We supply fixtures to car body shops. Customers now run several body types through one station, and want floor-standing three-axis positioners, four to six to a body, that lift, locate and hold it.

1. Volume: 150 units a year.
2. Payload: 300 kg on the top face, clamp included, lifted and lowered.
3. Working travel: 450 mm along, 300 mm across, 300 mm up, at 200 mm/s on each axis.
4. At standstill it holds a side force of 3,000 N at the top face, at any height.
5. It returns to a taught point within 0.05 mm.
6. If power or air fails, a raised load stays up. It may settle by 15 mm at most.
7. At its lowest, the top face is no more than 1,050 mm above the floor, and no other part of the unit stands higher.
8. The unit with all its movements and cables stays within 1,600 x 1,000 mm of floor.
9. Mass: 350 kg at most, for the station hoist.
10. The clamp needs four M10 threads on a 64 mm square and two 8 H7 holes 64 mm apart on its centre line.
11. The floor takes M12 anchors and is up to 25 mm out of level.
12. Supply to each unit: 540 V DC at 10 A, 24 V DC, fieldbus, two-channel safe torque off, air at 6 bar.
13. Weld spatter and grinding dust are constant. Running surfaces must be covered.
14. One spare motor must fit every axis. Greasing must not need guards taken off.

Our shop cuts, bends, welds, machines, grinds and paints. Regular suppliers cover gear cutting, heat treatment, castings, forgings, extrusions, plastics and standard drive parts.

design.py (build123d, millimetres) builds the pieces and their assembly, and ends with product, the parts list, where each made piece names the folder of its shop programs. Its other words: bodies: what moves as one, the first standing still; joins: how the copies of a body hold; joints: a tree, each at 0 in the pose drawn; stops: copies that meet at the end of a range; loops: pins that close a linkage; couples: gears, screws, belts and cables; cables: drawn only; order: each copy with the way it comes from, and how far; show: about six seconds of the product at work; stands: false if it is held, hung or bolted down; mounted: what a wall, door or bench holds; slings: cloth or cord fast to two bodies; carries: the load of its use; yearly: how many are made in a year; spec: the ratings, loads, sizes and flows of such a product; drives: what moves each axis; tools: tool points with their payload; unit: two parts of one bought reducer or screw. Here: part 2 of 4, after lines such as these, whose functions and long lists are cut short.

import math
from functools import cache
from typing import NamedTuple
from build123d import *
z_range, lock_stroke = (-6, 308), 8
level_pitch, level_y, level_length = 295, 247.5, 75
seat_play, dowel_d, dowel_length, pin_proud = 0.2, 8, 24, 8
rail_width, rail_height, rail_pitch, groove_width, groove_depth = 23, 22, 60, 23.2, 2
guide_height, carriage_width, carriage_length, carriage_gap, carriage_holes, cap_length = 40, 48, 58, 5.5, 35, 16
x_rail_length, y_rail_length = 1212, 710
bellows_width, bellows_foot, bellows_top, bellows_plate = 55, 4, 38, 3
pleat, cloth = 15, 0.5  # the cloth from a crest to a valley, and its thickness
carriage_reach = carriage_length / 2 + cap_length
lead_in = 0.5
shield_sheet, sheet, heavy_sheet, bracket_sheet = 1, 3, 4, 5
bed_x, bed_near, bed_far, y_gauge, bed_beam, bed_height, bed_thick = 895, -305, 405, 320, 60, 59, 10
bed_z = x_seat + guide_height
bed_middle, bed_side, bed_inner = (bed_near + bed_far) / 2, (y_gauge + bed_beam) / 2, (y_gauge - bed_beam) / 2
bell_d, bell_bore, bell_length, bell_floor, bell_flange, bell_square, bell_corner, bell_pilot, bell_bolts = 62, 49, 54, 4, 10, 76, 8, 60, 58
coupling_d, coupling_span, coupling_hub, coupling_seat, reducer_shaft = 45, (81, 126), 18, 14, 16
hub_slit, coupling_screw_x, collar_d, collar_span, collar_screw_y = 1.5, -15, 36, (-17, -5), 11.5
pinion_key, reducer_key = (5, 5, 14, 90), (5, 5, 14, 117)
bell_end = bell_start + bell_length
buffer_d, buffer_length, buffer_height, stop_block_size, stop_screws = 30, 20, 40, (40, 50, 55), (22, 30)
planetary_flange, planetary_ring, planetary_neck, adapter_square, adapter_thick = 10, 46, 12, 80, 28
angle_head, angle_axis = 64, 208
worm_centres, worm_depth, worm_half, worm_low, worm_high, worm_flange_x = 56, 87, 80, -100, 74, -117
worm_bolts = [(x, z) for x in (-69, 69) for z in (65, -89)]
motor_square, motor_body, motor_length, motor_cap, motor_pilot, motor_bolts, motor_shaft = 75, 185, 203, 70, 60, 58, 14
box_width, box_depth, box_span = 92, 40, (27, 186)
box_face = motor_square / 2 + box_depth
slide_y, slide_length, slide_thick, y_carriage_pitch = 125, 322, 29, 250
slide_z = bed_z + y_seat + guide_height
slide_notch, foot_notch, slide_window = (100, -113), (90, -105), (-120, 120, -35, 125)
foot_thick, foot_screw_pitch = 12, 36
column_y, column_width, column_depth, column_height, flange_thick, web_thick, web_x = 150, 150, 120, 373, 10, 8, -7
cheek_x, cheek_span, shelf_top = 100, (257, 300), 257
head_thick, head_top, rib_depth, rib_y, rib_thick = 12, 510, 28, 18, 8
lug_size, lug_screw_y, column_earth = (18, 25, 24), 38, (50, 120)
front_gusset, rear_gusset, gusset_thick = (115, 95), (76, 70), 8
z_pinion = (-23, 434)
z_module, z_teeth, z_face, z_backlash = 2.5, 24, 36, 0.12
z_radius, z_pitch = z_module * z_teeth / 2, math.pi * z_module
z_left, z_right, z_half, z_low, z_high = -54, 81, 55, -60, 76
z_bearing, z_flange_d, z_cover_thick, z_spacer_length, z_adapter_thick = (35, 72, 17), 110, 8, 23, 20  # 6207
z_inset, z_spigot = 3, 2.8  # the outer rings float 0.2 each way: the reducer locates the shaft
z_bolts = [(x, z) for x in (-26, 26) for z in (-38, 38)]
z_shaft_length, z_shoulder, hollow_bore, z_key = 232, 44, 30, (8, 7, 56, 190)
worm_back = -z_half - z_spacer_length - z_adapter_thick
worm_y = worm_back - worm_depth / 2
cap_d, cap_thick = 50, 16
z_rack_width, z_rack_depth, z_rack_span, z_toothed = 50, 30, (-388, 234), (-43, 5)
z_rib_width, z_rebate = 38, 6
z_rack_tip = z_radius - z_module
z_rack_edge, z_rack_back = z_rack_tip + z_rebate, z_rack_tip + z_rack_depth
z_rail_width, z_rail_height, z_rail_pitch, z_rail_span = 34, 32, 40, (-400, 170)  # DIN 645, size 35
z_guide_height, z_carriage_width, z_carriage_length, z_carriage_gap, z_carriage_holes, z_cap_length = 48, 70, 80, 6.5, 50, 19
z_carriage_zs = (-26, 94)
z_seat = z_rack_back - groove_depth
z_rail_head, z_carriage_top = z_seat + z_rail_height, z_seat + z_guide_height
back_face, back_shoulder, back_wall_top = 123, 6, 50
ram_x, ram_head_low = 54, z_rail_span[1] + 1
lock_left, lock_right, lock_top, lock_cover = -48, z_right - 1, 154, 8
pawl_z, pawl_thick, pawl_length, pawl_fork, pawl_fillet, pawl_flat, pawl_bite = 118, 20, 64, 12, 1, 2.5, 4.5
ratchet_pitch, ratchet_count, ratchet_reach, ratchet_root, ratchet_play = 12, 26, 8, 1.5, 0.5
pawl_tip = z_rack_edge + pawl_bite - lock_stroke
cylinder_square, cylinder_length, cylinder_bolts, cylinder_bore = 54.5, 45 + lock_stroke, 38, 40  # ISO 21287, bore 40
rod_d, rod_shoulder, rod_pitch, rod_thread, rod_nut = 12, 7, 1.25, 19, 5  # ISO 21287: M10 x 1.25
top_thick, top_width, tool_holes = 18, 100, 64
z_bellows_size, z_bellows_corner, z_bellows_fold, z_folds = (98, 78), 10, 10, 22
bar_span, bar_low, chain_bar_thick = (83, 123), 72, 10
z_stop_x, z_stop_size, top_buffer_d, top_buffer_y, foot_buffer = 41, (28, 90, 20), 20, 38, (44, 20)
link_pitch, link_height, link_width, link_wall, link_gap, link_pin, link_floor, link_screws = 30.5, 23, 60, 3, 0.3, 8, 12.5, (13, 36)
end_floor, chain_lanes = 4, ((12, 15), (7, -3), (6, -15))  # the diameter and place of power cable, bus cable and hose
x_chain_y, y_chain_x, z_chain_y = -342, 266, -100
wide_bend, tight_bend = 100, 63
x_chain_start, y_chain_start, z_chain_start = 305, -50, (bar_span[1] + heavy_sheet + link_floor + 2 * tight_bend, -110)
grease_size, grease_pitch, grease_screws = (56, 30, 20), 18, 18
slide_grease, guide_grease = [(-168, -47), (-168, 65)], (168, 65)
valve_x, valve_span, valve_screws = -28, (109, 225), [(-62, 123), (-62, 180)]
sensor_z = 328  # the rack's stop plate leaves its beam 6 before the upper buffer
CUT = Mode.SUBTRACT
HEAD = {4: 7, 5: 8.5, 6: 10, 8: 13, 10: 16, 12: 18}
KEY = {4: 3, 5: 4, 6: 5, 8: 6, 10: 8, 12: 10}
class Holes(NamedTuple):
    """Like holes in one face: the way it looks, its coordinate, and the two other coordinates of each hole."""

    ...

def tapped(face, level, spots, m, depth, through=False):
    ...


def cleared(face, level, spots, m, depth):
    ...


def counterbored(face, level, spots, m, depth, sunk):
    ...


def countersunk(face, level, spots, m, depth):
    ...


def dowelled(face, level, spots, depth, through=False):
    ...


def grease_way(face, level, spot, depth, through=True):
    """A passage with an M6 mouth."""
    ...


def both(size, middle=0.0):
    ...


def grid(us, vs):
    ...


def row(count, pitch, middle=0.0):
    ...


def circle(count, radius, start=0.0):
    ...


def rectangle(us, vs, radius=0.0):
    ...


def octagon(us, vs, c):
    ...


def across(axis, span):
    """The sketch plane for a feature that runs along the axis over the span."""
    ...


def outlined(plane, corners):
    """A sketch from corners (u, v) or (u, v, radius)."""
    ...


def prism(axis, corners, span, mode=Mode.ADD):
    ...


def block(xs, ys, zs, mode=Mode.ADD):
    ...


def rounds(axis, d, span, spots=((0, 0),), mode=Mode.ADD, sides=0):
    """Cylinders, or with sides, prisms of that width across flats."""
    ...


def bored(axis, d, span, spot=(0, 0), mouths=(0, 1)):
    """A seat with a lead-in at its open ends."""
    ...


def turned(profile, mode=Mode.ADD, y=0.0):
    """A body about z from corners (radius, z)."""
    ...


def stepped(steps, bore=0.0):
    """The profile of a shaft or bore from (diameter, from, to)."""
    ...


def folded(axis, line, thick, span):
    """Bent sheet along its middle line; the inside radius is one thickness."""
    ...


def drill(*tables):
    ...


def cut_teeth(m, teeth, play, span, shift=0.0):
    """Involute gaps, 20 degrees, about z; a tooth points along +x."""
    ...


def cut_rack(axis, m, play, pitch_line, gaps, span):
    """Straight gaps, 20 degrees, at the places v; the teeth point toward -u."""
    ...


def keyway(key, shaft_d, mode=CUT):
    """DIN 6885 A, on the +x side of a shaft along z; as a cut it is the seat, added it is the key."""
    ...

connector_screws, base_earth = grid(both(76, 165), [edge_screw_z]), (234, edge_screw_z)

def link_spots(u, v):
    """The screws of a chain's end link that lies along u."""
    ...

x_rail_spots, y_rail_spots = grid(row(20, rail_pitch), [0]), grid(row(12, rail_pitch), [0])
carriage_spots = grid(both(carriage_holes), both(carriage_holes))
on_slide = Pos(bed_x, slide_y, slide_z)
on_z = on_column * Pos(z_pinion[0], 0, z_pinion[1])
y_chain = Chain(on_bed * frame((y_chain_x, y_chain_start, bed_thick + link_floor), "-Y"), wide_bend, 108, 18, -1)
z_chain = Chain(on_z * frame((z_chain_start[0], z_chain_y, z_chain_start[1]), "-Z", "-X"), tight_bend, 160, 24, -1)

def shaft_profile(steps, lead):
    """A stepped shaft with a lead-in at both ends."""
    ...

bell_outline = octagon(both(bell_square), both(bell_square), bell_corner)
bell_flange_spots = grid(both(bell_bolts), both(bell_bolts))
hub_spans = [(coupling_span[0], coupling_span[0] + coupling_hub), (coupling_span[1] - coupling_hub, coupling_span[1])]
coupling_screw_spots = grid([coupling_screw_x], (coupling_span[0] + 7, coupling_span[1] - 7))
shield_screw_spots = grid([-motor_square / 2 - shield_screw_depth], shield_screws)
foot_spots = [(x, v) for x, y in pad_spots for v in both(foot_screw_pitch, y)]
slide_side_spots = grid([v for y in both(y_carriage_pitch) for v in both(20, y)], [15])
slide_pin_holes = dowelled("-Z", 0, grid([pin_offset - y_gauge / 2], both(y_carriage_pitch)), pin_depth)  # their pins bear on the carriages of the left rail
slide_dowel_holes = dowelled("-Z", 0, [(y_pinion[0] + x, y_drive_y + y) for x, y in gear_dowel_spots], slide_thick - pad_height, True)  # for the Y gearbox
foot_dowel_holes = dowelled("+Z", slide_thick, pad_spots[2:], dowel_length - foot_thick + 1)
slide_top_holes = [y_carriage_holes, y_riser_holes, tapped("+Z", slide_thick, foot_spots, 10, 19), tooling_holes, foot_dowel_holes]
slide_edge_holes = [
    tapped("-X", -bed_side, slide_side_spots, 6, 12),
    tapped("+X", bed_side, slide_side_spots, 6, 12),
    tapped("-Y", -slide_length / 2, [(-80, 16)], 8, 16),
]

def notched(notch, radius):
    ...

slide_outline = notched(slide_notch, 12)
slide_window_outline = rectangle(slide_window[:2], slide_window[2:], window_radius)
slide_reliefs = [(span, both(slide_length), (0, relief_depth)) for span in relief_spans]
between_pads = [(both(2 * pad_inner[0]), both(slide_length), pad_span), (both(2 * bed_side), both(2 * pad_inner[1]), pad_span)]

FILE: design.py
def make_slide_plate():
    with BuildPart() as part:
        prism("Z", slide_outline, (0, slide_thick))
        prism("Z", slide_window_outline, (0, slide_thick), CUT)
        for relief in between_pads + slide_reliefs:
            block(*relief, CUT)
        drill(*slide_top_holes, *slide_edge_holes, slide_pin_holes, slide_dowel_holes)
    return part.part


foot_outline = notched(foot_notch, 12)
column_foot_holes = [
    cleared("+Z", foot_thick, foot_spots, 10, foot_thick),
    tapped("+Z", foot_thick, [(x, v) for x, y in (*slide_grease, guide_grease) for v in both(grease_screws, y)], 5, foot_thick, True),
    tapped("+Z", foot_thick, grid([z_pinion[0] + foot_buffer[0]], both(2 * foot_buffer[1], column_y - slide_y)), 8, foot_thick, True),
    dowelled("+Z", foot_thick, foot_dowel_holes.spots, foot_thick, True),
]


def make_column_foot():
    with BuildPart() as part:
        prism("Z", foot_outline, (0, foot_thick))
        drill(*column_foot_holes)
    return part.part


z_bracket_z = z_pinion[1] + z_chain_start[1] + link_pitch / 2
z_bracket_pitch, z_bracket_edge, z_bracket_drop = 20, 10, 10
z_bracket_spots = grid(both(z_bracket_pitch, cheek_x - 23), [z_bracket_z - z_bracket_drop])  # side by side, below the lug and its weld
column_flange_holes = [tapped("-Y", 0, z_bracket_spots + valve_screws, 6, flange_thick, True), tapped("-Y", 0, [column_earth], 5, flange_thick, True)]


def make_column_flange():
    left, right = both(column_width)
    with BuildPart() as part:
        prism("Y", [(left, 0), (right, 0), (right, cheek_span[0]), (cheek_x, cheek_span[1]), (cheek_x, column_height), (left, column_height)], (0, flange_thick))
        drill(*column_flange_holes)
    return part.part


column_inner = column_depth - 2 * flange_thick


def make_column_web():
    with BuildPart() as part:
        block((web_x, web_x + web_thick), both(column_inner), (0, shelf_top))
    return part.part


def make_column_shelf():
    with BuildPart() as part:
        block((-column_width / 2, web_x), both(column_inner), (shelf_top - flange_thick, shelf_top))
    return part.part


lug_x, lug_top = back_face - lug_size[0] / 2, z_pinion[1] + z_low
lug_holes = [cleared("-Z", -lug_size[2], [(0, lug_screw_y - column_inner / 2)], 8, lug_size[2])]


def make_column_lug():
    """The Z back plate stands on two of these and is screwed to them: they take the tilt of a side load."""
    with BuildPart() as part:
        block(both(lug_size[0]), (-lug_size[1], 0), (-lug_size[2], 0))
        drill(*lug_holes)
    return part.part


gusset_holes, gusset_hole_z = (20, 36, 52), 13


def gusset(size):
    reach, height = size
    with BuildPart() as part:
        prism("X", [(0, 0), (reach, 0), (reach, 5), (5, height), (0, height)], both(gusset_thick))
        rounds("X", 8, both(gusset_thick), grid(gusset_holes, [gusset_hole_z]), CUT)
    return part.part


def make_front_gusset():
    return gusset(front_gusset)


def make_rear_gusset():
    return gusset(rear_gusset)


head_spots, head_dowels = grid(both(86), (-50, 54)), grid(both(86), [-22])
head_face = -column_width / 2 - head_thick
head_seat = ((z_pinion[0] + z_left, -column_width / 2), both(2 * z_half), (lug_top, head_top))  # the Z housing stands on its ledge
head_plate_holes = [
    cleared("-X", head_face, [(y, z_pinion[1] + z) for y, z in head_spots], 10, head_thick),
    Holes("-X", head_face, [(0, sensor_z)], 12.5, head_thick),
    dowelled("-X", head_face, [(y, z_pinion[1] + z) for y, z in head_dowels], head_thick, True),
]


def make_head_plate():
    with BuildPart() as part:
        prism("X", rectangle(both(2 * z_half), (shelf_top - flange_thick, head_top), 4), (head_face, -column_width / 2))
        block(*head_seat, CUT)
        drill(*head_plate_holes)
    return part.part


def make_head_rib():
    low, high, slope = shelf_top, head_top - 4, 34
    with BuildPart() as part:
        prism("Y", [(0, low), (0, high), (-4, high), (-rib_depth, high - slope), (-rib_depth, low + slope), (-4, low)], both(rib_thick))
    return part.part


y_bracket_z = bed_z + bed_thick + 2 * (link_floor + wide_bend) - slide_z
y_chain_bracket_holes = [
    cleared("+X", bed_side + heavy_sheet, slide_side_spots[:2], 6, heavy_sheet),
    tapped("+Z", y_bracket_z + heavy_sheet, [(p.X, p.Y) for p in y_chain.end_screws(on_slide)], 4, heavy_sheet, True),
]


def make_y_chain_bracket():
    wall, top = bed_side + heavy_sheet / 2, y_bracket_z + heavy_sheet / 2
    with BuildPart() as part:
        folded("Y", [(wall, 5), (wall, top), (y_chain_x + 33, top)], heavy_sheet, both(44, -y_carriage_pitch / 2 - 5))
        drill(*y_chain_bracket_holes)
    return part.part


z_bracket_x = z_pinion[0] + z_chain_start[0] + link_floor
z_chain_bracket_holes = [
    cleared("-Y", -column_depth / 2 - bracket_sheet, z_bracket_spots, 6, bracket_sheet),
    tapped("+X", z_bracket_x + bracket_sheet, [(y, z) for z, y in link_spots(z_bracket_z, z_chain_y)], 4, bracket_sheet, True),
]


def make_z_chain_bracket():
    wall, leg = -(column_depth + bracket_sheet) / 2, z_bracket_x + bracket_sheet / 2
    with BuildPart() as part:
        folded("Z", [(z_bracket_spots[0][0] - z_bracket_edge, wall), (leg, wall), (leg, z_chain_y - link_width / 2)], bracket_sheet, both(40, z_bracket_z))
        drill(*z_chain_bracket_holes)
    return part.part


# ---------------------------------------------------------------- Z gearbox

z_pocket, z_channel = (z_seat + z_carriage_gap - 1, z_carriage_width + 4), (z_rack_tip - 2.5, z_rack_width + 4)
back_spots, back_dowels, lock_spots = [*grid(both(92), (-28, 38)), (46, 64)], grid(both(92), [5]), grid((-37, 3), both(68))
z_grease_way = grease_way("+Y", z_half, (z_channel[0] - 1, 62), z_half, False)._replace(flat=True)  # it opens as a groove in front of the rack's teeth
top_buffer_taps = tapped("-Z", z_low, grid([z_stop_x], both(2 * top_buffer_y)), 6, 12)
z_housing_holes = [
    tapped("-X", z_left, head_spots, 10, 21),
    tapped("+X", z_right, back_spots, 8, 20),
    tapped("+Z", z_high, lock_spots, 8, 15),
    tapped("-Y", -z_half, z_bolts, 8, 20),
    tapped("+Y", z_half, z_bolts, 8, 20),
    dowelled("-X", z_left, head_dowels, 15),
    dowelled("+X", z_right, back_dowels, 13),
    top_buffer_taps,
    z_grease_way,
]


def make_z_housing():
    with BuildPart() as part:
        block((z_left, z_right), both(2 * z_half), (z_low, z_high))
        for floor, width in (z_pocket, z_channel):
            block((floor, z_right), both(width), (z_low, z_high), CUT)
        bored("Y", z_bearing[1], both(2 * z_half))
        drill(*z_housing_holes)
    return part.part


z_carriage_spots, z_carriage_dowels = grid(both(z_carriage_holes), both(z_carriage_holes)), grid(both(z_carriage_holes), [0])
z_carriage_port = (z_carriage_length + z_cap_length) / 2
back_thick, back_web = back_face - z_right, back_face - z_carriage_top
back_relief = ((z_right, z_carriage_top - back_shoulder), both(z_pocket[1]), (z_low, lock_top))
back_seat = ((z_carriage_top - back_shoulder, z_carriage_top), (-z_pocket[1] / 2, z_carriage_width / 2), (z_low, lock_top))
back_cutaway = ((z_right, back_face), (-z_half, -z_carriage_width / 2), (back_wall_top, lock_top))  # for the chain bar


def on_carriages(spots):
    return [(y, middle + z) for middle in z_carriage_zs for y, z in spots]


guide_grease_ways = [grease_way("+X", back_face, spot, back_web) for spot in on_carriages([(0, z_carriage_port)])]
back_plate_holes = [
    cleared("+X", back_face, on_carriages(z_carriage_spots), 8, back_web),
    cleared("+X", back_face, back_spots, 8, back_thick),
    tapped("-Z", z_low, grid([lug_x], both(2 * lug_screw_y)), 8, 18),
    dowelled("+X", back_face, back_dowels, back_thick, True),
    dowelled("+X", back_face, on_carriages(z_carriage_dowels), back_web, True),
    *guide_grease_ways,
]


def make_z_back_plate():
    """A channel round the two Z carriages, which lie against its shoulder and are dowelled to it."""
    with BuildPart() as part:
        block((z_right, back_face), both(2 * z_half), (z_low, lock_top))
        for opening in (back_relief, back_seat, back_cutaway):
            block(*opening, CUT)
        drill(*back_plate_holes)
    return part.part


z_shaft_start = z_half - z_inset
z_journal, z_seats, z_teeth_span = z_bearing[0] + 0.01, (0, 2 * z_shaft_start - z_bearing[2]), both(z_face, z_shaft_start)
z_shaft_steps = [
    (z_journal, 0, z_bearing[2]),
    (z_shoulder, z_bearing[2], z_teeth_span[0]),
    (2 * (z_radius + z_module), *z_teeth_span),
    (z_shoulder, z_teeth_span[1], z_seats[1]),
    (z_journal, z_seats[1], 2 * z_shaft_start + 1),
    (z_bearing[0] - 1, 2 * z_shaft_start + 1, z_shaft_start - worm_back),
    (hollow_bore - 0.02, z_shaft_start - worm_back, z_shaft_length),
]
z_shaft_profile = shaft_profile(z_shaft_steps, 1)
z_shaft_holes = [tapped("+Z", z_shaft_length, [(0, 0)], 8, 20)]


def make_z_pinion_shaft():
    with BuildPart() as part:
        turned([(0, 0), *z_shaft_profile, (0, z_shaft_length)])
        cut_teeth(z_module, z_teeth, z_backlash, z_teeth_span)
        keyway(z_key, hollow_bore)
        drill(*z_shaft_holes)
    return part.part


spigot_r, z_clear_r = z_bearing[1] / 2 - 0.02, 31
z_cover_outside = [(spigot_r - lead_in, -z_spigot), (spigot_r, lead_in - z_spigot), (spigot_r, 0), (z_flange_d / 2, 0), (z_flange_d / 2, z_cover_thick - 1), (z_flange_d / 2 - 1, z_cover_thick)]
z_cover_holes = [cleared("+Z", z_cover_thick, z_bolts, 8, z_cover_thick)]


def make_z_bearing_cover():
    with BuildPart() as part:
        turned([(0, 0), (z_clear_r, 0), (z_clear_r, -z_spigot), *z_cover_outside, (0, z_cover_thick)])
        drill(*z_cover_holes)
    return part.part


z_spacer_outside = [*z_cover_outside[:4], *((r, z_spacer_length - z) for r, z in z_cover_outside[3::-1])]
z_spacer_holes = [cleared("+Z", z_spacer_length, z_bolts, 8, z_spacer_length)]


def make_z_spacer():
    with BuildPart() as part:
        turned([(z_clear_r, -z_spigot), *z_spacer_outside, (z_clear_r, z_spacer_length + z_spigot)])
        drill(*z_spacer_holes)
    return part.part


z_adapter_outline = rectangle(both(2 * worm_half), (worm_low, worm_high), 6)
z_adapter_holes = [
    counterbored("+Z", z_adapter_thick, z_bolts, 8, z_adapter_thick, 9),
    tapped("+Z", z_adapter_thick, worm_bolts, 8, z_adapter_thick, True),
]


def make_z_adapter():
    with BuildPart() as part:
        prism("Z", z_adapter_outline, (0, z_adapter_thick))
        bored("Z", z_bearing[1], (0, z_adapter_thick))
        drill(*z_adapter_holes)
    return part.part


cap_outside = [(cap_d / 2, 0), (cap_d / 2, 8), (cap_d / 2 - 3, 13), (cap_d / 2 - 9, cap_thick)]
cap_holes = [counterbored("+Z", cap_thick, [(0, 0)], 8, cap_thick, 6)]


def make_shaft_cap():
    with BuildPart() as part:
        turned([(0, 0), *cap_outside, (0, cap_thick)])
        drill(*cap_holes)
    return part.part


z_gaps = [k * z_pitch for k in range(z_toothed[0], z_toothed[1] + 1)]
top_under = z_rack_span[1]
z_rail_spots = grid([0], row(14, z_rail_pitch, sum(z_rail_span) / 2))
z_rail_dowels = [(0, z_rail_spots[k][1] + z_rail_pitch / 2) for k in (0, 1, -2)]
ram_head_spots, top_screw_xs, end_screws = grid([0], (184, 208)), (42, 66), both(30)
z_rail_groove = ((z_seat, z_rack_back), both(z_rail_width + seat_play), z_rack_span)
z_rack_holes = [
    tapped("+X", z_seat, z_rail_spots, 8, 12),
    dowelled("+X", z_seat, z_rail_dowels, 13),
    tapped("+X", z_seat, ram_head_spots, 12, z_seat - z_rack_tip, True),
    tapped("+Z", top_under, grid(top_screw_xs[:1], end_screws), 10, 21),
    dowelled("+Z", top_under, [(top_screw_xs[0], 0)], 13),
    tapped("-Z", z_rack_span[0], grid([z_stop_x], end_screws), 10, 23),
]
ratchet_tops = [pawl_z + pawl_thick / 2 + ratchet_play - k * ratchet_pitch for k in range(ratchet_count)]


def make_z_rack():
    """The pinion's teeth stand on its middle rib; each ratchet notch has a square face for the load and a ramp of 45 degrees."""
    with BuildPart() as part:
        block((z_rack_tip, z_rack_back), both(z_rack_width), z_rack_span)
        block(*z_rail_groove, CUT)
        for side in (1, -1):
            edge = (side * z_rib_width / 2, side * z_rack_width / 2)
            block((z_rack_tip, z_rack_edge), edge, z_rack_span, CUT)
            with BuildSketch(across("Y", edge)) as notches:
                with Locations(*[(z_rack_edge, z) for z in ratchet_tops]):
                    add(outlined(Plane.XY, [(0, 0), (ratchet_reach, 0, ratchet_root), (0, -ratchet_reach)]))
            extrude(notches.sketch, abs(edge[1] - edge[0]), dir=(0, -1, 0), mode=CUT)
        cut_rack("Y", z_module, z_backlash, z_radius, z_gaps, both(z_rib_width))
        drill(*z_rack_holes)
    return part.part


ram_head_steps = [((z_seat, z_rack_back + 0.5), (side * z_rail_width / 2, side * z_rack_width / 2), (ram_head_low, top_under)) for side in (-1, 1)]
ram_head_holes = [
    counterbored("+X", z_rail_head, ram_head_spots, 12, z_rail_height, 13),
    tapped("+Z", top_under, grid(top_screw_xs[1:], end_screws), 10, 21),
    dowelled("+Z", top_under, [(top_screw_xs[1], 0)], 13),
]


def make_ram_head():
    """It sits in the rail's groove, flush with the end of the rack, and doubles the seat of the top plate."""
    with BuildPart() as part:
        block((z_seat, z_rail_head), both(z_rack_width), (ram_head_low, top_under))
        for step in ram_head_steps:
            block(*step, CUT)
        drill(*ram_head_holes)
    return part.part


top_face, top_span = top_under + top_thick, (ram_x - z_bellows_size[0] / 2 - 2, bar_span[1])
frame_spots = [(ram_x + side * 16, side * 34) for side in (-1, 1)]
top_plate_holes = [
    counterbored("+Z", top_face, grid(top_screw_xs, end_screws), 10, top_thick, 10.5),
    dowelled("+Z", top_face, grid(top_screw_xs, [0]), top_thick, True),
    tapped("+Z", top_face, grid(both(tool_holes, ram_x), both(tool_holes)), 10, top_thick, True),  # tool face
    dowelled("+Z", top_face, grid([ram_x], both(tool_holes)), top_thick, True),  # for the clamp's dowels
    tapped("-Z", top_under, frame_spots, 4, 9),
]


def make_top_plate():
    with BuildPart() as part:
        block(top_span, both(top_width), (top_under, top_face))
        drill(*top_plate_holes)
    return part.part


z_stop_under = z_rack_span[0] - z_stop_size[2]
z_stop_holes = [countersunk("-Z", z_stop_under, grid([z_stop_x], end_screws), 10, z_stop_size[2])]


def make_z_stop():
    """A cross-bar under the rack; at each end of the stroke it meets two buffers, one on either side."""
    with BuildPart() as part:
        block(both(z_stop_size[0], z_stop_x), both(z_stop_size[1]), (z_stop_under, z_rack_span[0]))
        drill(*z_stop_holes)
    return part.part


bar_back = chain_bar_thick - top_width / 2
carrier_spots = grid([bar_back - chain_bar_thick / 2], (bar_low + 6, bar_low + 20))
chain_bar_holes = [
    tapped("+X", bar_span[1], carrier_spots, 5, 10),
    Holes("-Y", bar_back - chain_bar_thick, [(sum(bar_span) / 2 + 3, 169)], 8, chain_bar_thick),
]


def make_chain_bar():
    span = (bar_back - chain_bar_thick, bar_back)
    with BuildPart() as part:
        prism("Y", rectangle(bar_span, (bar_low, top_under)), span)
        rounds("Y", 24, span, [(sum(bar_span) / 2 + 1, 213)], CUT)
        drill(*chain_bar_holes)
    return part.part


carrier_span, carrier_arm, carrier_top, carrier_inner = (bar_span[1], bar_span[1] + heavy_sheet), bar_low + 26, 139, -62
chain_carrier_holes = [
    cleared("+X", carrier_span[1], carrier_spots, 5, heavy_sheet),
    tapped("-X", carrier_span[0], [(p.Y, p.Z) for p in z_chain.end_screws(on_z)], 4, heavy_sheet, True),
]


def make_chain_carrier():
    outer = z_chain_y - link_width / 2
    with BuildPart() as part:
        prism("X", [(bar_back + 3, bar_low), (bar_back + 3, carrier_arm), (carrier_inner, carrier_arm, 3), (carrier_inner, carrier_top, 2), (outer, carrier_top, 2), (outer, bar_low, 2)], carrier_span)
        drill(*chain_carrier_holes)
    return part.part


# ---------------------------------------------------------------- rack lock

lock_front = lock_cover - z_half
lock_cover_spots, lock_small_spots = [(-24, 98), (14, 89), (14, 146)], [(54, 94), (54, 140)]
cylinder_spots = grid(both(cylinder_bolts), both(cylinder_bolts, pawl_z))
pawl_way, pawl_way_corner = ((lock_left, z_channel[0]), both(z_rack_width + seat_play), both(pawl_thick + seat_play, pawl_z)), 8
lock_sight = (36, 105)
lock_housing_holes = [
    counterbored("+Z", lock_top, lock_spots, 8, lock_top - z_high, 10),
    tapped("-X", lock_left, cylinder_spots, 5, 14),
    Holes("-X", lock_left, grid(both(41), both(13, pawl_z)), 12, z_channel[0] - lock_left),  # free the corners of the pawl's way
    tapped("-Y", lock_front, lock_cover_spots, 5, 10),
    tapped("-Y", lock_front, lock_small_spots, 4, 10),
    Holes("-Y", lock_front, [lock_sight], 20, -z_channel[1] / 2 - lock_front),
]
lock_cover_holes = [
    counterbored("-Y", -z_half, lock_cover_spots, 5, lock_cover, 4),
    counterbored("-Y", -z_half, lock_small_spots, 4, lock_cover, 4),
    Holes("-Y", -z_half, [lock_sight], 20, lock_cover),
    Holes("-Y", -z_half, [(-15, 87)], 10, lock_cover),
]


def make_lock_housing():
    with BuildPart() as part:
        block((lock_left, lock_right), (lock_front, z_half), (z_high, lock_top))
        for floor, width in (z_pocket, z_channel):
            block((floor, lock_right), both(width), (z_high, lock_top), CUT)
        prism("X", rectangle(*pawl_way[1:], pawl_way_corner), pawl_way[0], CUT)
        drill(*lock_housing_holes)
    return part.part


def make_lock_cover():
    with BuildPart() as part:
        block((lock_left, lock_right), (-z_half, lock_front), (z_high, lock_top))
        drill(*lock_cover_holes)
    return part.part


pawl_tail, (pawl_under, pawl_top) = pawl_tip - pawl_length, both(pawl_thick, pawl_z)
pawl_gap = ((pawl_tip - pawl_fork, pawl_tip + pawl_flat), both(z_rib_width + 1), (pawl_under, pawl_top))
pawl_holes = [Holes("-X", pawl_tail, [(0, pawl_z)], 8.8, 22, False, 10, 18, fine=rod_pitch)]


def make_pawl():
    """A flat fork that reaches past the pinion's teeth; the ram rests on its square top and cannot push it out."""
    heel = pawl_tip - (pawl_thick - pawl_flat)
    with BuildPart() as part:
        prism("Y", [(pawl_tail, pawl_under), (heel, pawl_under), (pawl_tip, pawl_top - pawl_flat), (pawl_tip, pawl_top), (pawl_tail, pawl_top)], both(z_rack_width))
        prism("Z", rectangle(*pawl_gap[:2], pawl_fillet), pawl_gap[2], CUT)
        drill(*pawl_holes)
    return part.part


# ---------------------------------------------------------------- standard parts


@cache
def cap_screw(m, length):  # ISO 4762
    with BuildPart() as part:
        turned([(0, -length), (m / 2 - 0.5, -length), (m / 2, 0.5 - length), (m / 2, 0), (HEAD[m] / 2, 0), (HEAD[m] / 2, 0.9 * m), (HEAD[m] / 2 - 0.1 * m, m), (0, m)])
        rounds("Z", KEY[m], (0.45 * m, m), mode=CUT, sides=6)
    return part.part


@cache
def countersunk_screw(m, length):  # ISO 10642
    with BuildPart() as part:
        turned([(0, -length), (m / 2, -length), (m / 2, -0.62 * m), (1.12 * m, 0), (0, 0)])
        rounds("Z", 0.6 * m, (-0.44 * m, 0), mode=CUT, sides=6)
    return part.part


@cache
def button_screw(m, length):  # ISO 7380
    with BuildPart() as part:
        turned([(0, -length), (m / 2, -length), (m / 2, 0), (0.95 * m, 0), (0.85 * m, 0.22 * m), (0.4 * m, 0.55 * m), (0, 0.55 * m)])
        rounds("Z", 0.6 * m, (0.2 * m, m), mode=CUT, sides=6)
    return part.part


def make_levelling_screw():  # ISO 4017 M16
    with BuildPart() as part:
        rounds("Z", 24, (0, 10), sides=6)
        turned([(0, 0), (14, 0), (14, 8.5), (11.4, 10), (0, 10)], Mode.INTERSECT)
        rounds("Z", 16, (-level_length, 0))
    return part.part


@cache
def nut(m, flats, height):
    with BuildPart() as part:
        rounds("Z", flats, (0, height), sides=6)
        rounds("Z", m, (0, height), mode=CUT)
    return part.part


@cache
def set_screw(m, length):  # ISO 4026
    with BuildPart() as part:
        turned([(0, -length), (0.4 * m, -length), (m / 2, 0.1 * m - length), (m / 2, 0), (0, 0)])
        rounds("Z", m / 2, (-0.39 * length, 0), mode=CUT, sides=6)
    return part.part


@cache
def dowel(d, length):  # ISO 2338
    with BuildPart() as part:
        turned([(0, 0), *shaft_profile([(d, 0, length)], 0.1 * d), (0, length)])
    return part.part


lug_thick, lug_reach, lug_barrel, toothed_washer = 1, 20, 6, 0.6


@cache
def earth_lug():
    with BuildPart() as part:
        rounds("Z", 10, (0, lug_thick))
        block((0, lug_reach - 8), both(lug_barrel - 1), (0, lug_thick))
        rounds("X", lug_barrel, (lug_reach - 10, lug_reach), [(0, lug_barrel / 2)])
        rounds("Z", 5.3, (0, lug_thick), mode=CUT)
    return part.part


@cache
def ring(bore, outside, start, end):
    with BuildPart() as part:
        turned(stepped([(outside, start, end)], bore))
    return part.part


def ball_row(bearing, play, mode):
    bore, outside, width = bearing
    with Locations((0, 0, width / 2)):
        Torus((bore + outside) / 4, 0.14 * (outside - bore) + play, mode=mode)


@cache
def inner_ring(bearing):
    bore, outside, width = bearing
    with BuildPart() as part:
        turned(stepped([(bore + 0.32 * (outside - bore), 0, width)], bore))
        ball_row(bearing, 0.05, CUT)
    return part.part


@cache
def outer_ring(bearing):
    """With its two seals and its row of balls."""
    bore, outside, width = bearing
    with BuildPart() as part:
        turned(stepped([(outside, 0, width)], bore + 0.32 * (outside - bore) + 0.1))
        rounds("Z", bore + 0.68 * (outside - bore), (0.1 * width, 0.9 * width), mode=CUT)
        ball_row(bearing, 0, Mode.ADD)
    return part.part


@cache
def key(size, shaft_d):  # DIN 6885 A
    with BuildPart() as part:
        keyway(size, shaft_d, Mode.ADD)
    return part.part


nose_buffer_holes = [tapped("-Z", 0, [(0, 0)], 6, 8)]

@cache
def buffer(d, stud=0, length=buffer_length):
    with BuildPart() as part:
        turned([(0, 0), (d / 2, 0), (d / 2, length - 2), (d / 2 - 2, length), (0, length)])
        rounds("Z", stud, (-10, 0)) if stud else drill(*nose_buffer_holes)
    return part.part


# ---------------------------------------------------------------- guides and bellows: x along the rail, z = 0 on its seat

rail_end_z, rail_sunk = 14, 9


def rail_section(play=0.0):
    half = [(rail_width / 2, 0), (rail_width / 2, 7), (rail_width / 2 - 3, 10), (rail_width / 2 - 3, 14), (rail_width / 2, 17), (rail_width / 2, rail_height - 1.5), (rail_width / 2 - 1.5, rail_height + play)]
    return [(side * (y + play), z) for side in (1, -1) for y, z in half[::side]]


def rail_holes(length, spots):
    return [counterbored("+Z", rail_height, spots, 6, rail_height, rail_sunk), *[tapped(face, x, [(0, rail_end_z)], 4, 9) for face, x in zip(("-X", "+X"), both(length))]]


x_rail_holes, y_rail_holes = rail_holes(x_rail_length, x_rail_spots), rail_holes(y_rail_length, y_rail_spots)


def rail(length, holes):
    with BuildPart() as part:
        prism("X", rail_section(), both(length))
        drill(*holes)
    return part.part


carriage_taps = tapped("+Z", guide_height, carriage_spots, 6, 10)


@cache
def carriage():
    with BuildPart() as part:
        block(both(carriage_length), both(carriage_width), (carriage_gap, guide_height))
        prism("X", rail_section(0.04), both(carriage_length), CUT)
        drill(carriage_taps)
    return part.part


@cache
def carriage_cap():
    """The return cap with its wiper and the frame that holds the bellows."""
    with BuildPart() as part:
        block((carriage_length / 2, carriage_reach - bellows_plate), both(carriage_width - 1), (carriage_gap, bellows_top))
        block((carriage_reach - bellows_plate, carriage_reach), both(bellows_width), (bellows_foot, bellows_top))
        prism("X", rail_section(0.2), (0, carriage_reach), CUT)
    return part.part


elbow_out, elbow_rise = 10.5, 13


@cache
def grease_elbow(stud=0):
    with BuildPart() as part:
        rounds("Z", 8, (0, elbow_out + 3.5), sides=6)
        rounds("X", 7, (0, elbow_rise), [(0, elbow_out - 0.5)])
        if stud:
            rounds("Z", 6, (-stud, 0))
            rounds("Z", 2.5, (-stud, elbow_out), mode=CUT)
    return part.part


end_plate_holes = [countersunk("-X", -bellows_plate, [(0, rail_end_z)], 4, bellows_plate)]


@cache
def bellows_end_plate():
    with BuildPart() as part:
        tongue = rail_width / 2
        prism("X", [(-bellows_width / 2, bellows_foot), (-tongue, bellows_foot), (-tongue, 0.5), (tongue, 0.5), (tongue, bellows_foot), (bellows_width / 2, bellows_foot), (bellows_width / 2, bellows_top), (-bellows_width / 2, bellows_top)], (-bellows_plate, 0))
        drill(*end_plate_holes)
        rounds("X", 4, (-bellows_plate - 0.8, 0), grid(both(36), [22]))  # rivets
    return part.part


@cache
def bellows(length, folds):
    with BuildPart() as part:
        sections, depth = [], math.sqrt(pleat**2 - (length / folds / 2) ** 2)
        for k in range(2 * folds + 1):
            half, top = bellows_width / 2 - k % 2 * depth, bellows_top - k % 2 * depth
            outside = [(-half, bellows_foot), (-half, top), (half, top), (half, bellows_foot)]
            inside = [(half - cloth, bellows_foot), (half - cloth, top - cloth), (cloth - half, top - cloth), (cloth - half, bellows_foot)]
            sections.append(outlined(Plane.YZ.offset(length * k / (2 * folds)), outside + inside))
        loft(sections, ruled=True)
    return part.part


frame_under = top_under - bellows_plate
frame_holes = countersunk("-Z", frame_under, frame_spots, 4, bellows_plate)


def z_bellows_section(inset=0.0, middle=0.0):
    length, width = (size - 2 * inset for size in z_bellows_size)
    return octagon(both(length, middle), both(width), z_bellows_corner - inset / 2)


def make_z_bellows():
    with BuildPart() as part:
        for wall, mode in ((0, Mode.ADD), (1.5, CUT)):
            sections = [outlined(Plane.XY.offset((frame_under - lock_top) * k / (2 * z_folds)), z_bellows_section(wall + k % 2 * z_bellows_fold)) for k in range(2 * z_folds + 1)]
            loft(sections, ruled=True, mode=mode)
    return part.part


def make_z_bellows_frame():
    with BuildPart() as part:
        prism("Z", z_bellows_section(middle=ram_x), (frame_under, top_under))
        prism("Z", z_bellows_section(z_bellows_fold, ram_x), (frame_under, top_under), CUT)
        drill(frame_holes)
    return part.part


def z_rail_section(play=0.0):
    side, waist = z_rail_width / 2, z_rail_width / 2 - 5
    half = [(0, side), (12, side), (17, waist), (21, waist), (26, side), (z_rail_height - 1.5, side), (z_rail_height + play, side - 1.5)]
    return [(z_seat + x, way * (y + play)) for way in (1, -1) for x, y in half[::way]]


z_rail_holes = [counterbored("+X", z_rail_head, z_rail_spots, 8, z_rail_height, 12), dowelled("+X", z_rail_head, z_rail_dowels, z_rail_height, True)]
z_carriage_taps, z_carriage_pins = tapped("+X", z_carriage_top, z_carriage_spots, 8, 13), dowelled("+X", z_carriage_top, z_carriage_dowels, 13)


def make_z_rail():
    with BuildPart() as part:
        prism("Z", z_rail_section(), z_rail_span)
        drill(*z_rail_holes)
    return part.part


def make_z_carriage():
    with BuildPart() as part:
        block((z_seat + z_carriage_gap, z_carriage_top), both(z_carriage_width), both(z_carriage_length))
        prism("Z", z_rail_section(0.04), both(z_carriage_length), CUT)
        drill(z_carriage_taps, z_carriage_pins)
    return part.part


def make_z_carriage_cap():
    """The return cap with its wiper and the grease port in its top."""
    span = both(z_cap_length, z_carriage_port)
    with BuildPart() as part:
        block((z_seat + z_carriage_gap, z_carriage_top), both(z_carriage_width - 1), span)
        prism("Z", z_rail_section(0.2), span, CUT)
        rounds("X", 3, (z_rail_head, z_carriage_top), [(0, z_carriage_port)], CUT)
    return part.part


# ---------------------------------------------------------------- servo motor: z = 0 on its flange, the inverter toward -y

motor_bore, motor_flange, motor_reach, motor_spigot = 60, 10, 30, 3
motor_bearings = [(17, 35, 2, 12), (12, 32, 124, 134)]  # 6003 and 6201
stator_span, brake_span, brake_disc, encoder_z = (28, 108), (140, 174), (166, 169), 188
motor_spots = grid(both(motor_bolts), both(motor_bolts))
motor_flange_holes = cleared("+Z", motor_flange, motor_spots, 5, motor_flange)
shield_taps = [tapped(face, x, shield_screw_spots, 4, 7, True) for face, x in zip(("-X", "+X"), both(box_width))]
box_room = (both(box_width - 14), (-box_face + 3, -motor_square / 2 - 1), (box_span[0] + 3, box_span[1] - 3))


@cache
def motor_housing():
    (_, front_d, front_a, front_b), (_, rear_d, rear_a, rear_b) = motor_bearings
    with BuildPart() as part:
        prism("Z", rectangle(both(motor_square), both(motor_square), 4), (0, motor_body))
        for x, y in motor_spots:
            prism("Z", rectangle(both(24, x * 1.22), both(24, y * 1.22), 5), (motor_flange, motor_body), CUT)
        turned([(0, motor_body), (motor_cap / 2, motor_body), (motor_cap / 2, motor_length, 3), (0, motor_length)])
        rounds("Z", motor_pilot - 0.04, (-motor_spigot, 0))
        block(both(box_width), (-box_face, -motor_square / 2), box_span)
        turned(stepped([(18, -motor_spigot, front_a), (front_d, front_a, front_b), (motor_bore, front_b, rear_a), (rear_d, rear_a, rear_b), (motor_bore, rear_b, motor_length - 3)]), CUT)
        block(*box_room, CUT)
        rounds("Y", 12, (box_room[1][1], 0), [(0, 116), (0, 178)], CUT)  # leads to the windings, brake and encoder
        drill(motor_flange_holes, *shield_taps)
    return part.part


@cache
def motor_stator():
    with BuildPart() as part:
        turned(stepped([(54, stator_span[0] - 10, stator_span[0]), (motor_bore, *stator_span), (54, stator_span[1], stator_span[1] + 10)], 38))
        rounds("Z", 5, stator_span, circle(12, 20.5), CUT)
    return part.part


@cache
def motor_rotor():
    (front_bore, *_), (rear_bore, *_) = motor_bearings
    steps = [(motor_shaft, -motor_reach, 0), (front_bore - 0.04, 0, 12.1), (20, 12.1, stator_span[0]), (37, *stator_span), (16, stator_span[1], 123.9), (rear_bore - 0.04, 123.9, brake_disc[0])]
    steps += [(48, *brake_disc), (10, brake_disc[1], encoder_z - 3), (28, encoder_z - 3, encoder_z - 1)]
    with BuildPart() as part:
        turned(stepped(steps))
    return part.part


@cache
def motor_brake():
    with BuildPart() as part:
        turned(stepped([(motor_bore, *brake_span)], 16))
        rounds("Z", 50, (brake_disc[0] - 0.2, brake_disc[1] + 0.2), mode=CUT)
        turned(stepped([(48, brake_span[0] + 5, brake_disc[0] - 6)], 28), CUT)
    return part.part


@cache
def encoder_board():
    with BuildPart() as part:
        rounds("Z", motor_bore, (encoder_z, encoder_z + 1.6))
        block(both(12), both(12), (encoder_z + 1.6, encoder_z + 4))
        block(both(16), (-26, -20), (encoder_z + 1.6, encoder_z + 7))
    return part.part


@cache
def inverter_board():
    xs, (front, back), zs = box_room
    with BuildPart() as part:
        block(xs, (back - 9.6, back - 8), zs)
        block(both(40), (back - 8, back), (50, 105))  # power module, on the motor's wall
        rounds("Y", 18, (front + 4, back - 9.6), grid(row(3, 22), [125]))  # DC link capacitors
        block(both(16), (back - 12, back - 9.6), (60, 76))
    return part.part


power_thread, signal_thread = (17, 4, 14), (12, 3, 10)


@cache
def socket(thread):
    d, start, end = thread
    with BuildPart() as part:
        turned(stepped([(d + 3, 0, start), (d, start, end)]))
        rounds("Z", d - 4, (end - 3, end), mode=CUT)
    return part.part


@cache
def angled_plug(thread, d, rise, reach):
    m, start, end = thread
    with BuildPart() as part:
        turned(stepped([(d, start, end + 6), (d - 3, end + 6, rise + d / 2 - 1)]))
        rounds("X", d - 4, (0, d * 0.7), [(0, rise)])
        rounds("X", d, (d * 0.7, reach - 8), [(0, rise)])
        rounds("X", d - 3, (reach - 8, reach), [(0, rise)], sides=6)
        rounds("Z", m, (start, end), mode=CUT)
    return part.part


@cache
def socket_cap(thread, d, height):
    m, start, end = thread
    with BuildPart() as part:
        turned(stepped([(m + 3, start, end + 1), (d, end + 1, end + height)]))
        rounds("Z", m, (start, end), mode=CUT)
    return part.part


# ---------------------------------------------------------------- reducers and couplings

ring_span = (bell_end + planetary_flange, bell_end + planetary_flange + planetary_ring)
y_motor_z, x_motor_y = ring_span[1] + planetary_neck + adapter_thick, -angle_head / 2 - 4 - adapter_thick
planetary_holes = cleared("+Z", ring_span[0], bell_flange_spots, 5, planetary_flange)
adapter_taps = tapped("+Z", y_motor_z, motor_spots, 5, 12)
angle_taps = tapped("-Y", x_motor_y, [(x, angle_axis + z) for x, z in motor_spots], 5, 12)
sun_d, hub_d = 10, 30


def pinch_holes(face, d, spots, m):
    """Screws across the slit of a clamping hub."""
    way, other = (1, "-" + face[1]) if face[0] == "+" else (-1, "+" + face[1])
    return [counterbored(face, way * d / 2, spots, m, d / 2, d / 2 - 4), tapped(other, -way * d / 2, spots, m, (d - hub_slit) / 2, True)]


collar_spot = (collar_screw_y, sum(collar_span) / 2)
coupling_holes, collar_holes = pinch_holes("-Y", coupling_d, coupling_screw_spots, 5), pinch_holes("+X", collar_d, [collar_spot], 4)


def input_hub(profile):
    """A reducer's input shaft, with its slit collar round the motor's shaft."""
    with BuildPart() as part:
        turned(profile)
        rounds("Z", collar_d, collar_span)
        rounds("Z", motor_shaft, (-motor_reach, 0), mode=CUT)
        block(both(hub_slit), (0, collar_d), (4 - motor_reach, 0), CUT)
        drill(*collar_holes)
    return part.part


@cache
def coupling():
    """Two keyed clamping hubs, and between them the cross slide that takes up their offset."""
    (start, lower), (upper, end) = hub_spans
    with BuildPart() as part:
        turned(stepped([(coupling_d, start, lower), (coupling_d - 4, lower, upper), (coupling_d, upper, end)]))
        turned(stepped([(coupling_seat, start, lower), (22, lower, upper), (reducer_shaft, upper, end)]), CUT)
        for shaft, span, slit in zip((coupling_seat, reducer_shaft), hub_spans, ((start, start + 14), (end - 14, end))):
            block((0, shaft / 2 + 2.3), both(pinion_key[0]), span, CUT)
            block((-coupling_d, 0), both(hub_slit), slit, CUT)
        drill(*coupling_holes)
    return part.part


@cache
def planetary_front():
    with BuildPart() as part:
        prism("Z", bell_outline, (bell_end, ring_span[0]))
        rounds("Z", bell_pilot - 0.04, (bell_end - 3, bell_end))
        rounds("Z", 20.1, (bell_end - 3, ring_span[0]), mode=CUT)
        drill(planetary_holes)
    return part.part


@cache
def planetary_output():
    start = ring_span[0]
    with BuildPart() as part:
        turned(stepped([(reducer_shaft, hub_spans[1][0], coupling_span[1] + 1), (20, coupling_span[1] + 1, start + 0.2), (48, start + 0.2, start + 12)]))
        keyway(reducer_key, reducer_shaft, Mode.ADD)
        rounds("Z", 19, (start + 12, ring_span[1] - 3), circle(3, 15))
    return part.part


def make_motor_adapter():
    with BuildPart() as part:
        rounds("Z", bell_d + 2, (ring_span[1], y_motor_z - adapter_thick))
        prism("Z", octagon(both(adapter_square), both(adapter_square), 3), (y_motor_z - adapter_thick, y_motor_z))
        turned(stepped([(hub_d + 0.2, ring_span[1], y_motor_z - adapter_thick), (44, y_motor_z - adapter_thick, y_motor_z - 4), (motor_pilot, y_motor_z - 4, y_motor_z)]), CUT)
        drill(adapter_taps, Holes("+X", adapter_square / 2, [(collar_spot[0], y_motor_z + collar_spot[1])], 9, adapter_square / 2))
    return part.part


def make_sun_shaft():
    shoulder = ring_span[1] + 2 - y_motor_z
    return input_hub(stepped([(sun_d, ring_span[0] + 14 - y_motor_z, shoulder), (hub_d, shoulder, collar_span[1])]))


def make_angle_head():
    axis = [(0, angle_axis)]
    with BuildPart() as part:
        prism("Y", octagon(both(angle_head), (ring_span[1], angle_axis + angle_head / 2), 4), (x_motor_y + adapter_thick, angle_head / 2))
        prism("Y", octagon(both(adapter_square), both(adapter_square, angle_axis), 3), (x_motor_y, x_motor_y + adapter_thick))
        turned(stepped([(sun_d + 0.1, ring_span[1], ring_span[1] + 1.5), (48, ring_span[1] + 1.5, angle_axis + 24)]), CUT)
        rounds("Y", hub_d + 0.2, (x_motor_y, 0), axis, CUT)
        rounds("Y", motor_pilot, (x_motor_y, x_motor_y + 4), axis, CUT)
        rounds("Y", 44, (x_motor_y, x_motor_y + 20), axis, CUT)
        drill(angle_taps, Holes("+Z", angle_axis + adapter_square / 2, [(-collar_spot[0], x_motor_y - collar_spot[1])], 9, adapter_square / 2))
    return part.part


def make_bevel_sun():
    with BuildPart() as part:
        turned([(0, ring_span[0] + 14), (sun_d / 2, ring_span[0] + 14), (sun_d / 2, angle_axis - 20), (15, angle_axis - 20), (15, angle_axis - 15.2), (9.8, angle_axis - 10), (0, angle_axis - 10)])
    return part.part


def make_bevel_shaft():
    apex = x_motor_y
    return input_hub([(0, collar_span[1]), (hub_d / 2, collar_span[1]), (hub_d / 2, apex + 15.2), (9.8, apex + 10), (0, apex + 10)])


worm_front = worm_back - worm_depth
worm_axis = [(worm_y, -worm_centres)]
worm_bolt_holes = counterbored("-Y", worm_front, worm_bolts, 8, worm_depth, 5)
worm_taps = tapped("-X", worm_flange_x, [(worm_y + y, z - worm_centres) for y, z in motor_spots], 5, 12)
worm_cover_d, worm_cover_y, worm_cover_circle, hollow_d = 128, worm_front + 12, 55, 45
wheel_bearings = [both(16, worm_y + side * 29) for side in (1, -1)]  # 6009
worm_flank, worm_plug = 67, (-129, 8)
worm_bearings = [(-62, -50), (50, 62)]  # 7203


def make_worm_housing():
    upper = [(worm_half, worm_high, 6), (42, worm_high), (30, 50), (56, 18), (worm_half, 28)]
    lower = [(worm_half, worm_low, 6), (40, worm_low), (14, -62), (52, -32), (worm_half, -56)]
    with BuildPart() as part:
        for side, ear in grid((1, -1), (upper, lower)):
            prism("Y", [(side * corner[0], *corner[1:]) for corner in ear], (worm_front, worm_back))
        with Locations(Plane((0, worm_cover_y, 0), z_dir=(0, -1, 0))):
            Cone(worm_cover_d / 2 + 1, worm_half, worm_cover_y - worm_front, align=(Align.CENTER, Align.CENTER, Align.MIN), mode=CUT)
        rounds("Y", worm_cover_d + 4, (worm_cover_y, worm_back))
        block((-worm_flank, 0), (worm_cover_y + 9, worm_back), (-worm_centres, upper[-1][1]))
        rounds("X", 17, (-worm_flank - 1, 0), [worm_plug])  # oil plug
        rounds("X", 8, (-worm_flank - 1, 4 - worm_flank), [worm_plug], CUT, 6)
        rounds("X", 62, (worm_flange_x + 22, 70), worm_axis)
        with Locations(Plane((worm_flange_x + 22, *worm_axis[0]), z_dir=(1, 0, 0))):
            Cone(adapter_square / 2 - 1, 31, 14, align=(Align.CENTER, Align.CENTER, Align.MIN))
        prism("X", octagon(both(adapter_square, worm_y), both(adapter_square, -worm_centres), 4), (worm_flange_x, worm_flange_x + 22))
        rounds("Y", z_bearing[1] - 0.04, (worm_back, worm_back + z_spigot))
        rounds("Y", 100, (worm_cover_y, wheel_bearings[0][0]), mode=CUT)
        rounds("Y", 75, wheel_bearings[0], mode=CUT)
        rounds("Y", hollow_d + 0.2, (worm_y, worm_back + z_spigot), mode=CUT)
        rounds("X", 40, (worm_flange_x, 66), worm_axis, CUT)
        rounds("X", motor_pilot, (worm_flange_x, worm_flange_x + 4), worm_axis, CUT)
        drill(worm_bolt_holes, worm_taps, Holes("+Z", adapter_square / 2 - worm_centres, [(worm_flange_x - collar_spot[1], worm_y + collar_spot[0])], 9, adapter_square / 2))
    return part.part


def make_worm_cover():
    """The output cover with its lip seal and eight screws; z runs to the front."""
    inner, outer = worm_cover_y - wheel_bearings[1][1], worm_cover_y - wheel_bearings[1][0]
    with BuildPart() as part:
        turned([(37.5, inner), (50, inner), (50, 0), (worm_cover_d / 2, 0), (worm_cover_d / 2, 9, 3), (46, 9), (44, 14, 2), (34, 14), (33, 10), (hollow_d / 2 + 0.1, 10), (hollow_d / 2 + 0.1, outer), (37.5, outer)])
        rounds("Z", 10, (9, 14), circle(8, worm_cover_circle, 11))
        rounds("Z", 5, (10, 14), circle(8, worm_cover_circle, 11), CUT, 6)
    return part.part


def make_worm_wheel():
    with BuildPart() as part:
        rounds("Y", hollow_d, (worm_front, worm_back))
        rounds("Y", 88, both(24, worm_y))
        rounds("Y", hollow_bore, (worm_front, worm_back), mode=CUT)
        block((0, hollow_bore / 2 + 3.3), (worm_front, worm_back), both(z_key[0]), CUT)
    return part.part


def make_worm():
    along = lambda x: worm_flange_x - x
    return input_hub(stepped([(16.96, along(62), along(30)), (23, along(30), along(-30)), (16.96, along(-30), along(-76)), (hub_d, along(-76), collar_span[1])]))


# ---------------------------------------------------------------- cylinder, valve, sensor, grease

cylinder_rear, cylinder_cap = lock_left - cylinder_length, 12
cylinder_holes = counterbored("-X", cylinder_rear, cylinder_spots, 5, cylinder_length, 5)
piston_span, reed_z, reed_length = (cylinder_rear + cylinder_cap, cylinder_rear + cylinder_cap + 14), both(16, pawl_z), 24
air_elbow = Plane((lock_left - 8, cylinder_square / 2 + 7, pawl_z), x_dir=(0, 1, 0), z_dir=(-1, 0, -1))
air_reach = 16


def make_cylinder_barrel():
    """Air at the rod's end draws the pawl back; the spring stands behind the piston, in a room that breathes through the rear cap."""
    axis, half = [(0, pawl_z)], cylinder_square / 2
    with BuildPart() as part:
        prism("X", rectangle(both(cylinder_square), both(cylinder_square, pawl_z), 6), (cylinder_rear, lock_left))
        for seam in (cylinder_rear + cylinder_cap, lock_left - cylinder_cap):
            block(both(0.6, seam), both(cylinder_square), both(cylinder_square, pawl_z), CUT)
            prism("X", rectangle(both(cylinder_square - 1), both(cylinder_square - 1, pawl_z), 5.5), both(0.6, seam))
        rounds("X", 38, (cylinder_rear, cylinder_rear + 2), axis, CUT)
        rounds("X", 6, (cylinder_rear, piston_span[0]), axis, CUT)
        rounds("X", cylinder_bore, (piston_span[0], piston_span[1] + lock_stroke), axis, CUT)
        rounds("X", rod_d + 0.1, (piston_span[0], lock_left), axis, CUT)
        for offset in both(reed_z[1] - reed_z[0]):
            block((cylinder_rear, lock_left), (-half, 5 - half), both(5, pawl_z + offset), CUT)
            for side in (1, -1):
                block((cylinder_rear, lock_left), both(5, offset), (pawl_z + side * half, pawl_z + side * (half - 5)), CUT)
        rounds("Y", 11, (half - 1, air_elbow.origin.Y + 6), [(air_elbow.origin.X, pawl_z)])
        with Locations(air_elbow):
            Cylinder(5, air_reach, align=(Align.CENTER, Align.CENTER, Align.MIN))
        drill(cylinder_holes)
    return part.part


rod_span = (lock_left + rod_shoulder, lock_left + rod_shoulder + rod_thread)


def make_piston():
    with BuildPart() as part:
        rounds("X", cylinder_bore - 0.1, piston_span, [(0, pawl_z)])
        rounds("X", rod_d, (piston_span[1], rod_span[0]), [(0, pawl_z)])
        rounds("X", 10, rod_span, [(0, pawl_z)])
    return part.part


@cache
def reed_switch():
    with BuildPart() as part:
        block((0, reed_length), (0, 5), both(5))
    return part.part


valve_face, valve_size, valve_coil = -column_depth / 2, (36, 38), 36
valve_holes = cleared("-Y", valve_face - 6, valve_screws, 6, 6)
valve_ports = [(valve_x - valve_size[0] / 2 - 16, valve_face - 28, z) for z in (valve_span[0] + 34, valve_span[0] + 56)]


def make_valve():
    low, high = valve_span[0], valve_span[1] - valve_coil
    with BuildPart() as part:
        block((valve_screws[0][0] - 7, valve_x + valve_size[0] / 2), (valve_face - 6, valve_face), (low + 5, high))
        prism("Z", octagon(both(valve_size[0], valve_x), (valve_face - 6 - valve_size[1], valve_face - 6), 2), (low, high))
        rounds("X", 12, (valve_ports[0][0], valve_x), [p[1:] for p in valve_ports], sides=6)
        for seam in (low + 8, low + 47):
            block(both(valve_size[0], valve_x), (valve_face - 6 - valve_size[1], valve_face - 6), both(0.8, seam), CUT)
            prism("Z", octagon(both(valve_size[0] - 1.2, valve_x), (valve_face - 5.4 - valve_size[1], valve_face - 6), 2), both(0.8, seam))
        rounds("Y", 8, (valve_face - 8 - valve_size[1], valve_face - 20), [(valve_x - 10, low + 35)])  # screw head
        rounds("X", 7, (valve_x - valve_size[0] / 2, valve_x - valve_size[0] / 2 + 2), [(valve_face - 14, high - 8)], CUT)  # hand override
        drill(valve_holes)
    return part.part


def make_valve_coil():
    with BuildPart() as part:
        prism("Z", rectangle(both(valve_size[0], valve_x), (valve_face - 6 - valve_size[1], valve_face - 6), 2), (valve_span[1] - valve_coil, valve_span[1]))
    return part.part


sensor_span = (-22, 24)


def make_sensor():
    with BuildPart() as part:
        turned(stepped([(12, *sensor_span), (9, sensor_span[1], sensor_span[1] + 8)]))
    return part.part


grease_holes = cleared("+Z", grease_size[2], grid(both(grease_screws), [0]), 5, grease_size[2])
grease_outlets = [(x, grease_size[1] / 2 + 9, grease_size[2] / 2) for x in row(3, grease_pitch)]


@cache
def grease_distributor():
    with BuildPart() as part:
        block(both(grease_size[0]), both(grease_size[1]), (0, grease_size[2]))
        rounds("Y", 9, (0, grease_outlets[0][1]), [(x, z) for x, _, z in grease_outlets], sides=6)
        drill(grease_holes)
    return part.part


@cache
def nipple_cap():
    with BuildPart() as part:
        turned([(0, 0), (5.5, 0), (5.5, 3), (4.5, 3), (4.5, 12, 2), (0, 12)])
    return part.part


connector_holes = cleared("+X", 6, connector_screws, 6, 6)
connector_y = sum(y for y, _ in connector_screws) / 2


def make_connector():
    with BuildPart() as part:
        block((0, 6), both(92, connector_y), (2, 30))
        prism("X", rectangle(both(36, connector_y), (2, 46), 4), (6, 66))
        rounds("Y", 22, (connector_y - 30, connector_y), [(48, 22)], sides=6)
        rounds("Y", 13, (connector_y - 28, connector_y), [(28, 16), (24, 32)], sides=6)
        drill(connector_holes)
    return part.part


# ---------------------------------------------------------------- cable chains and trays

link_end_holes = countersunk("+Z", end_floor - link_floor, link_spots(link_pitch / 2, 0), 4, end_floor)
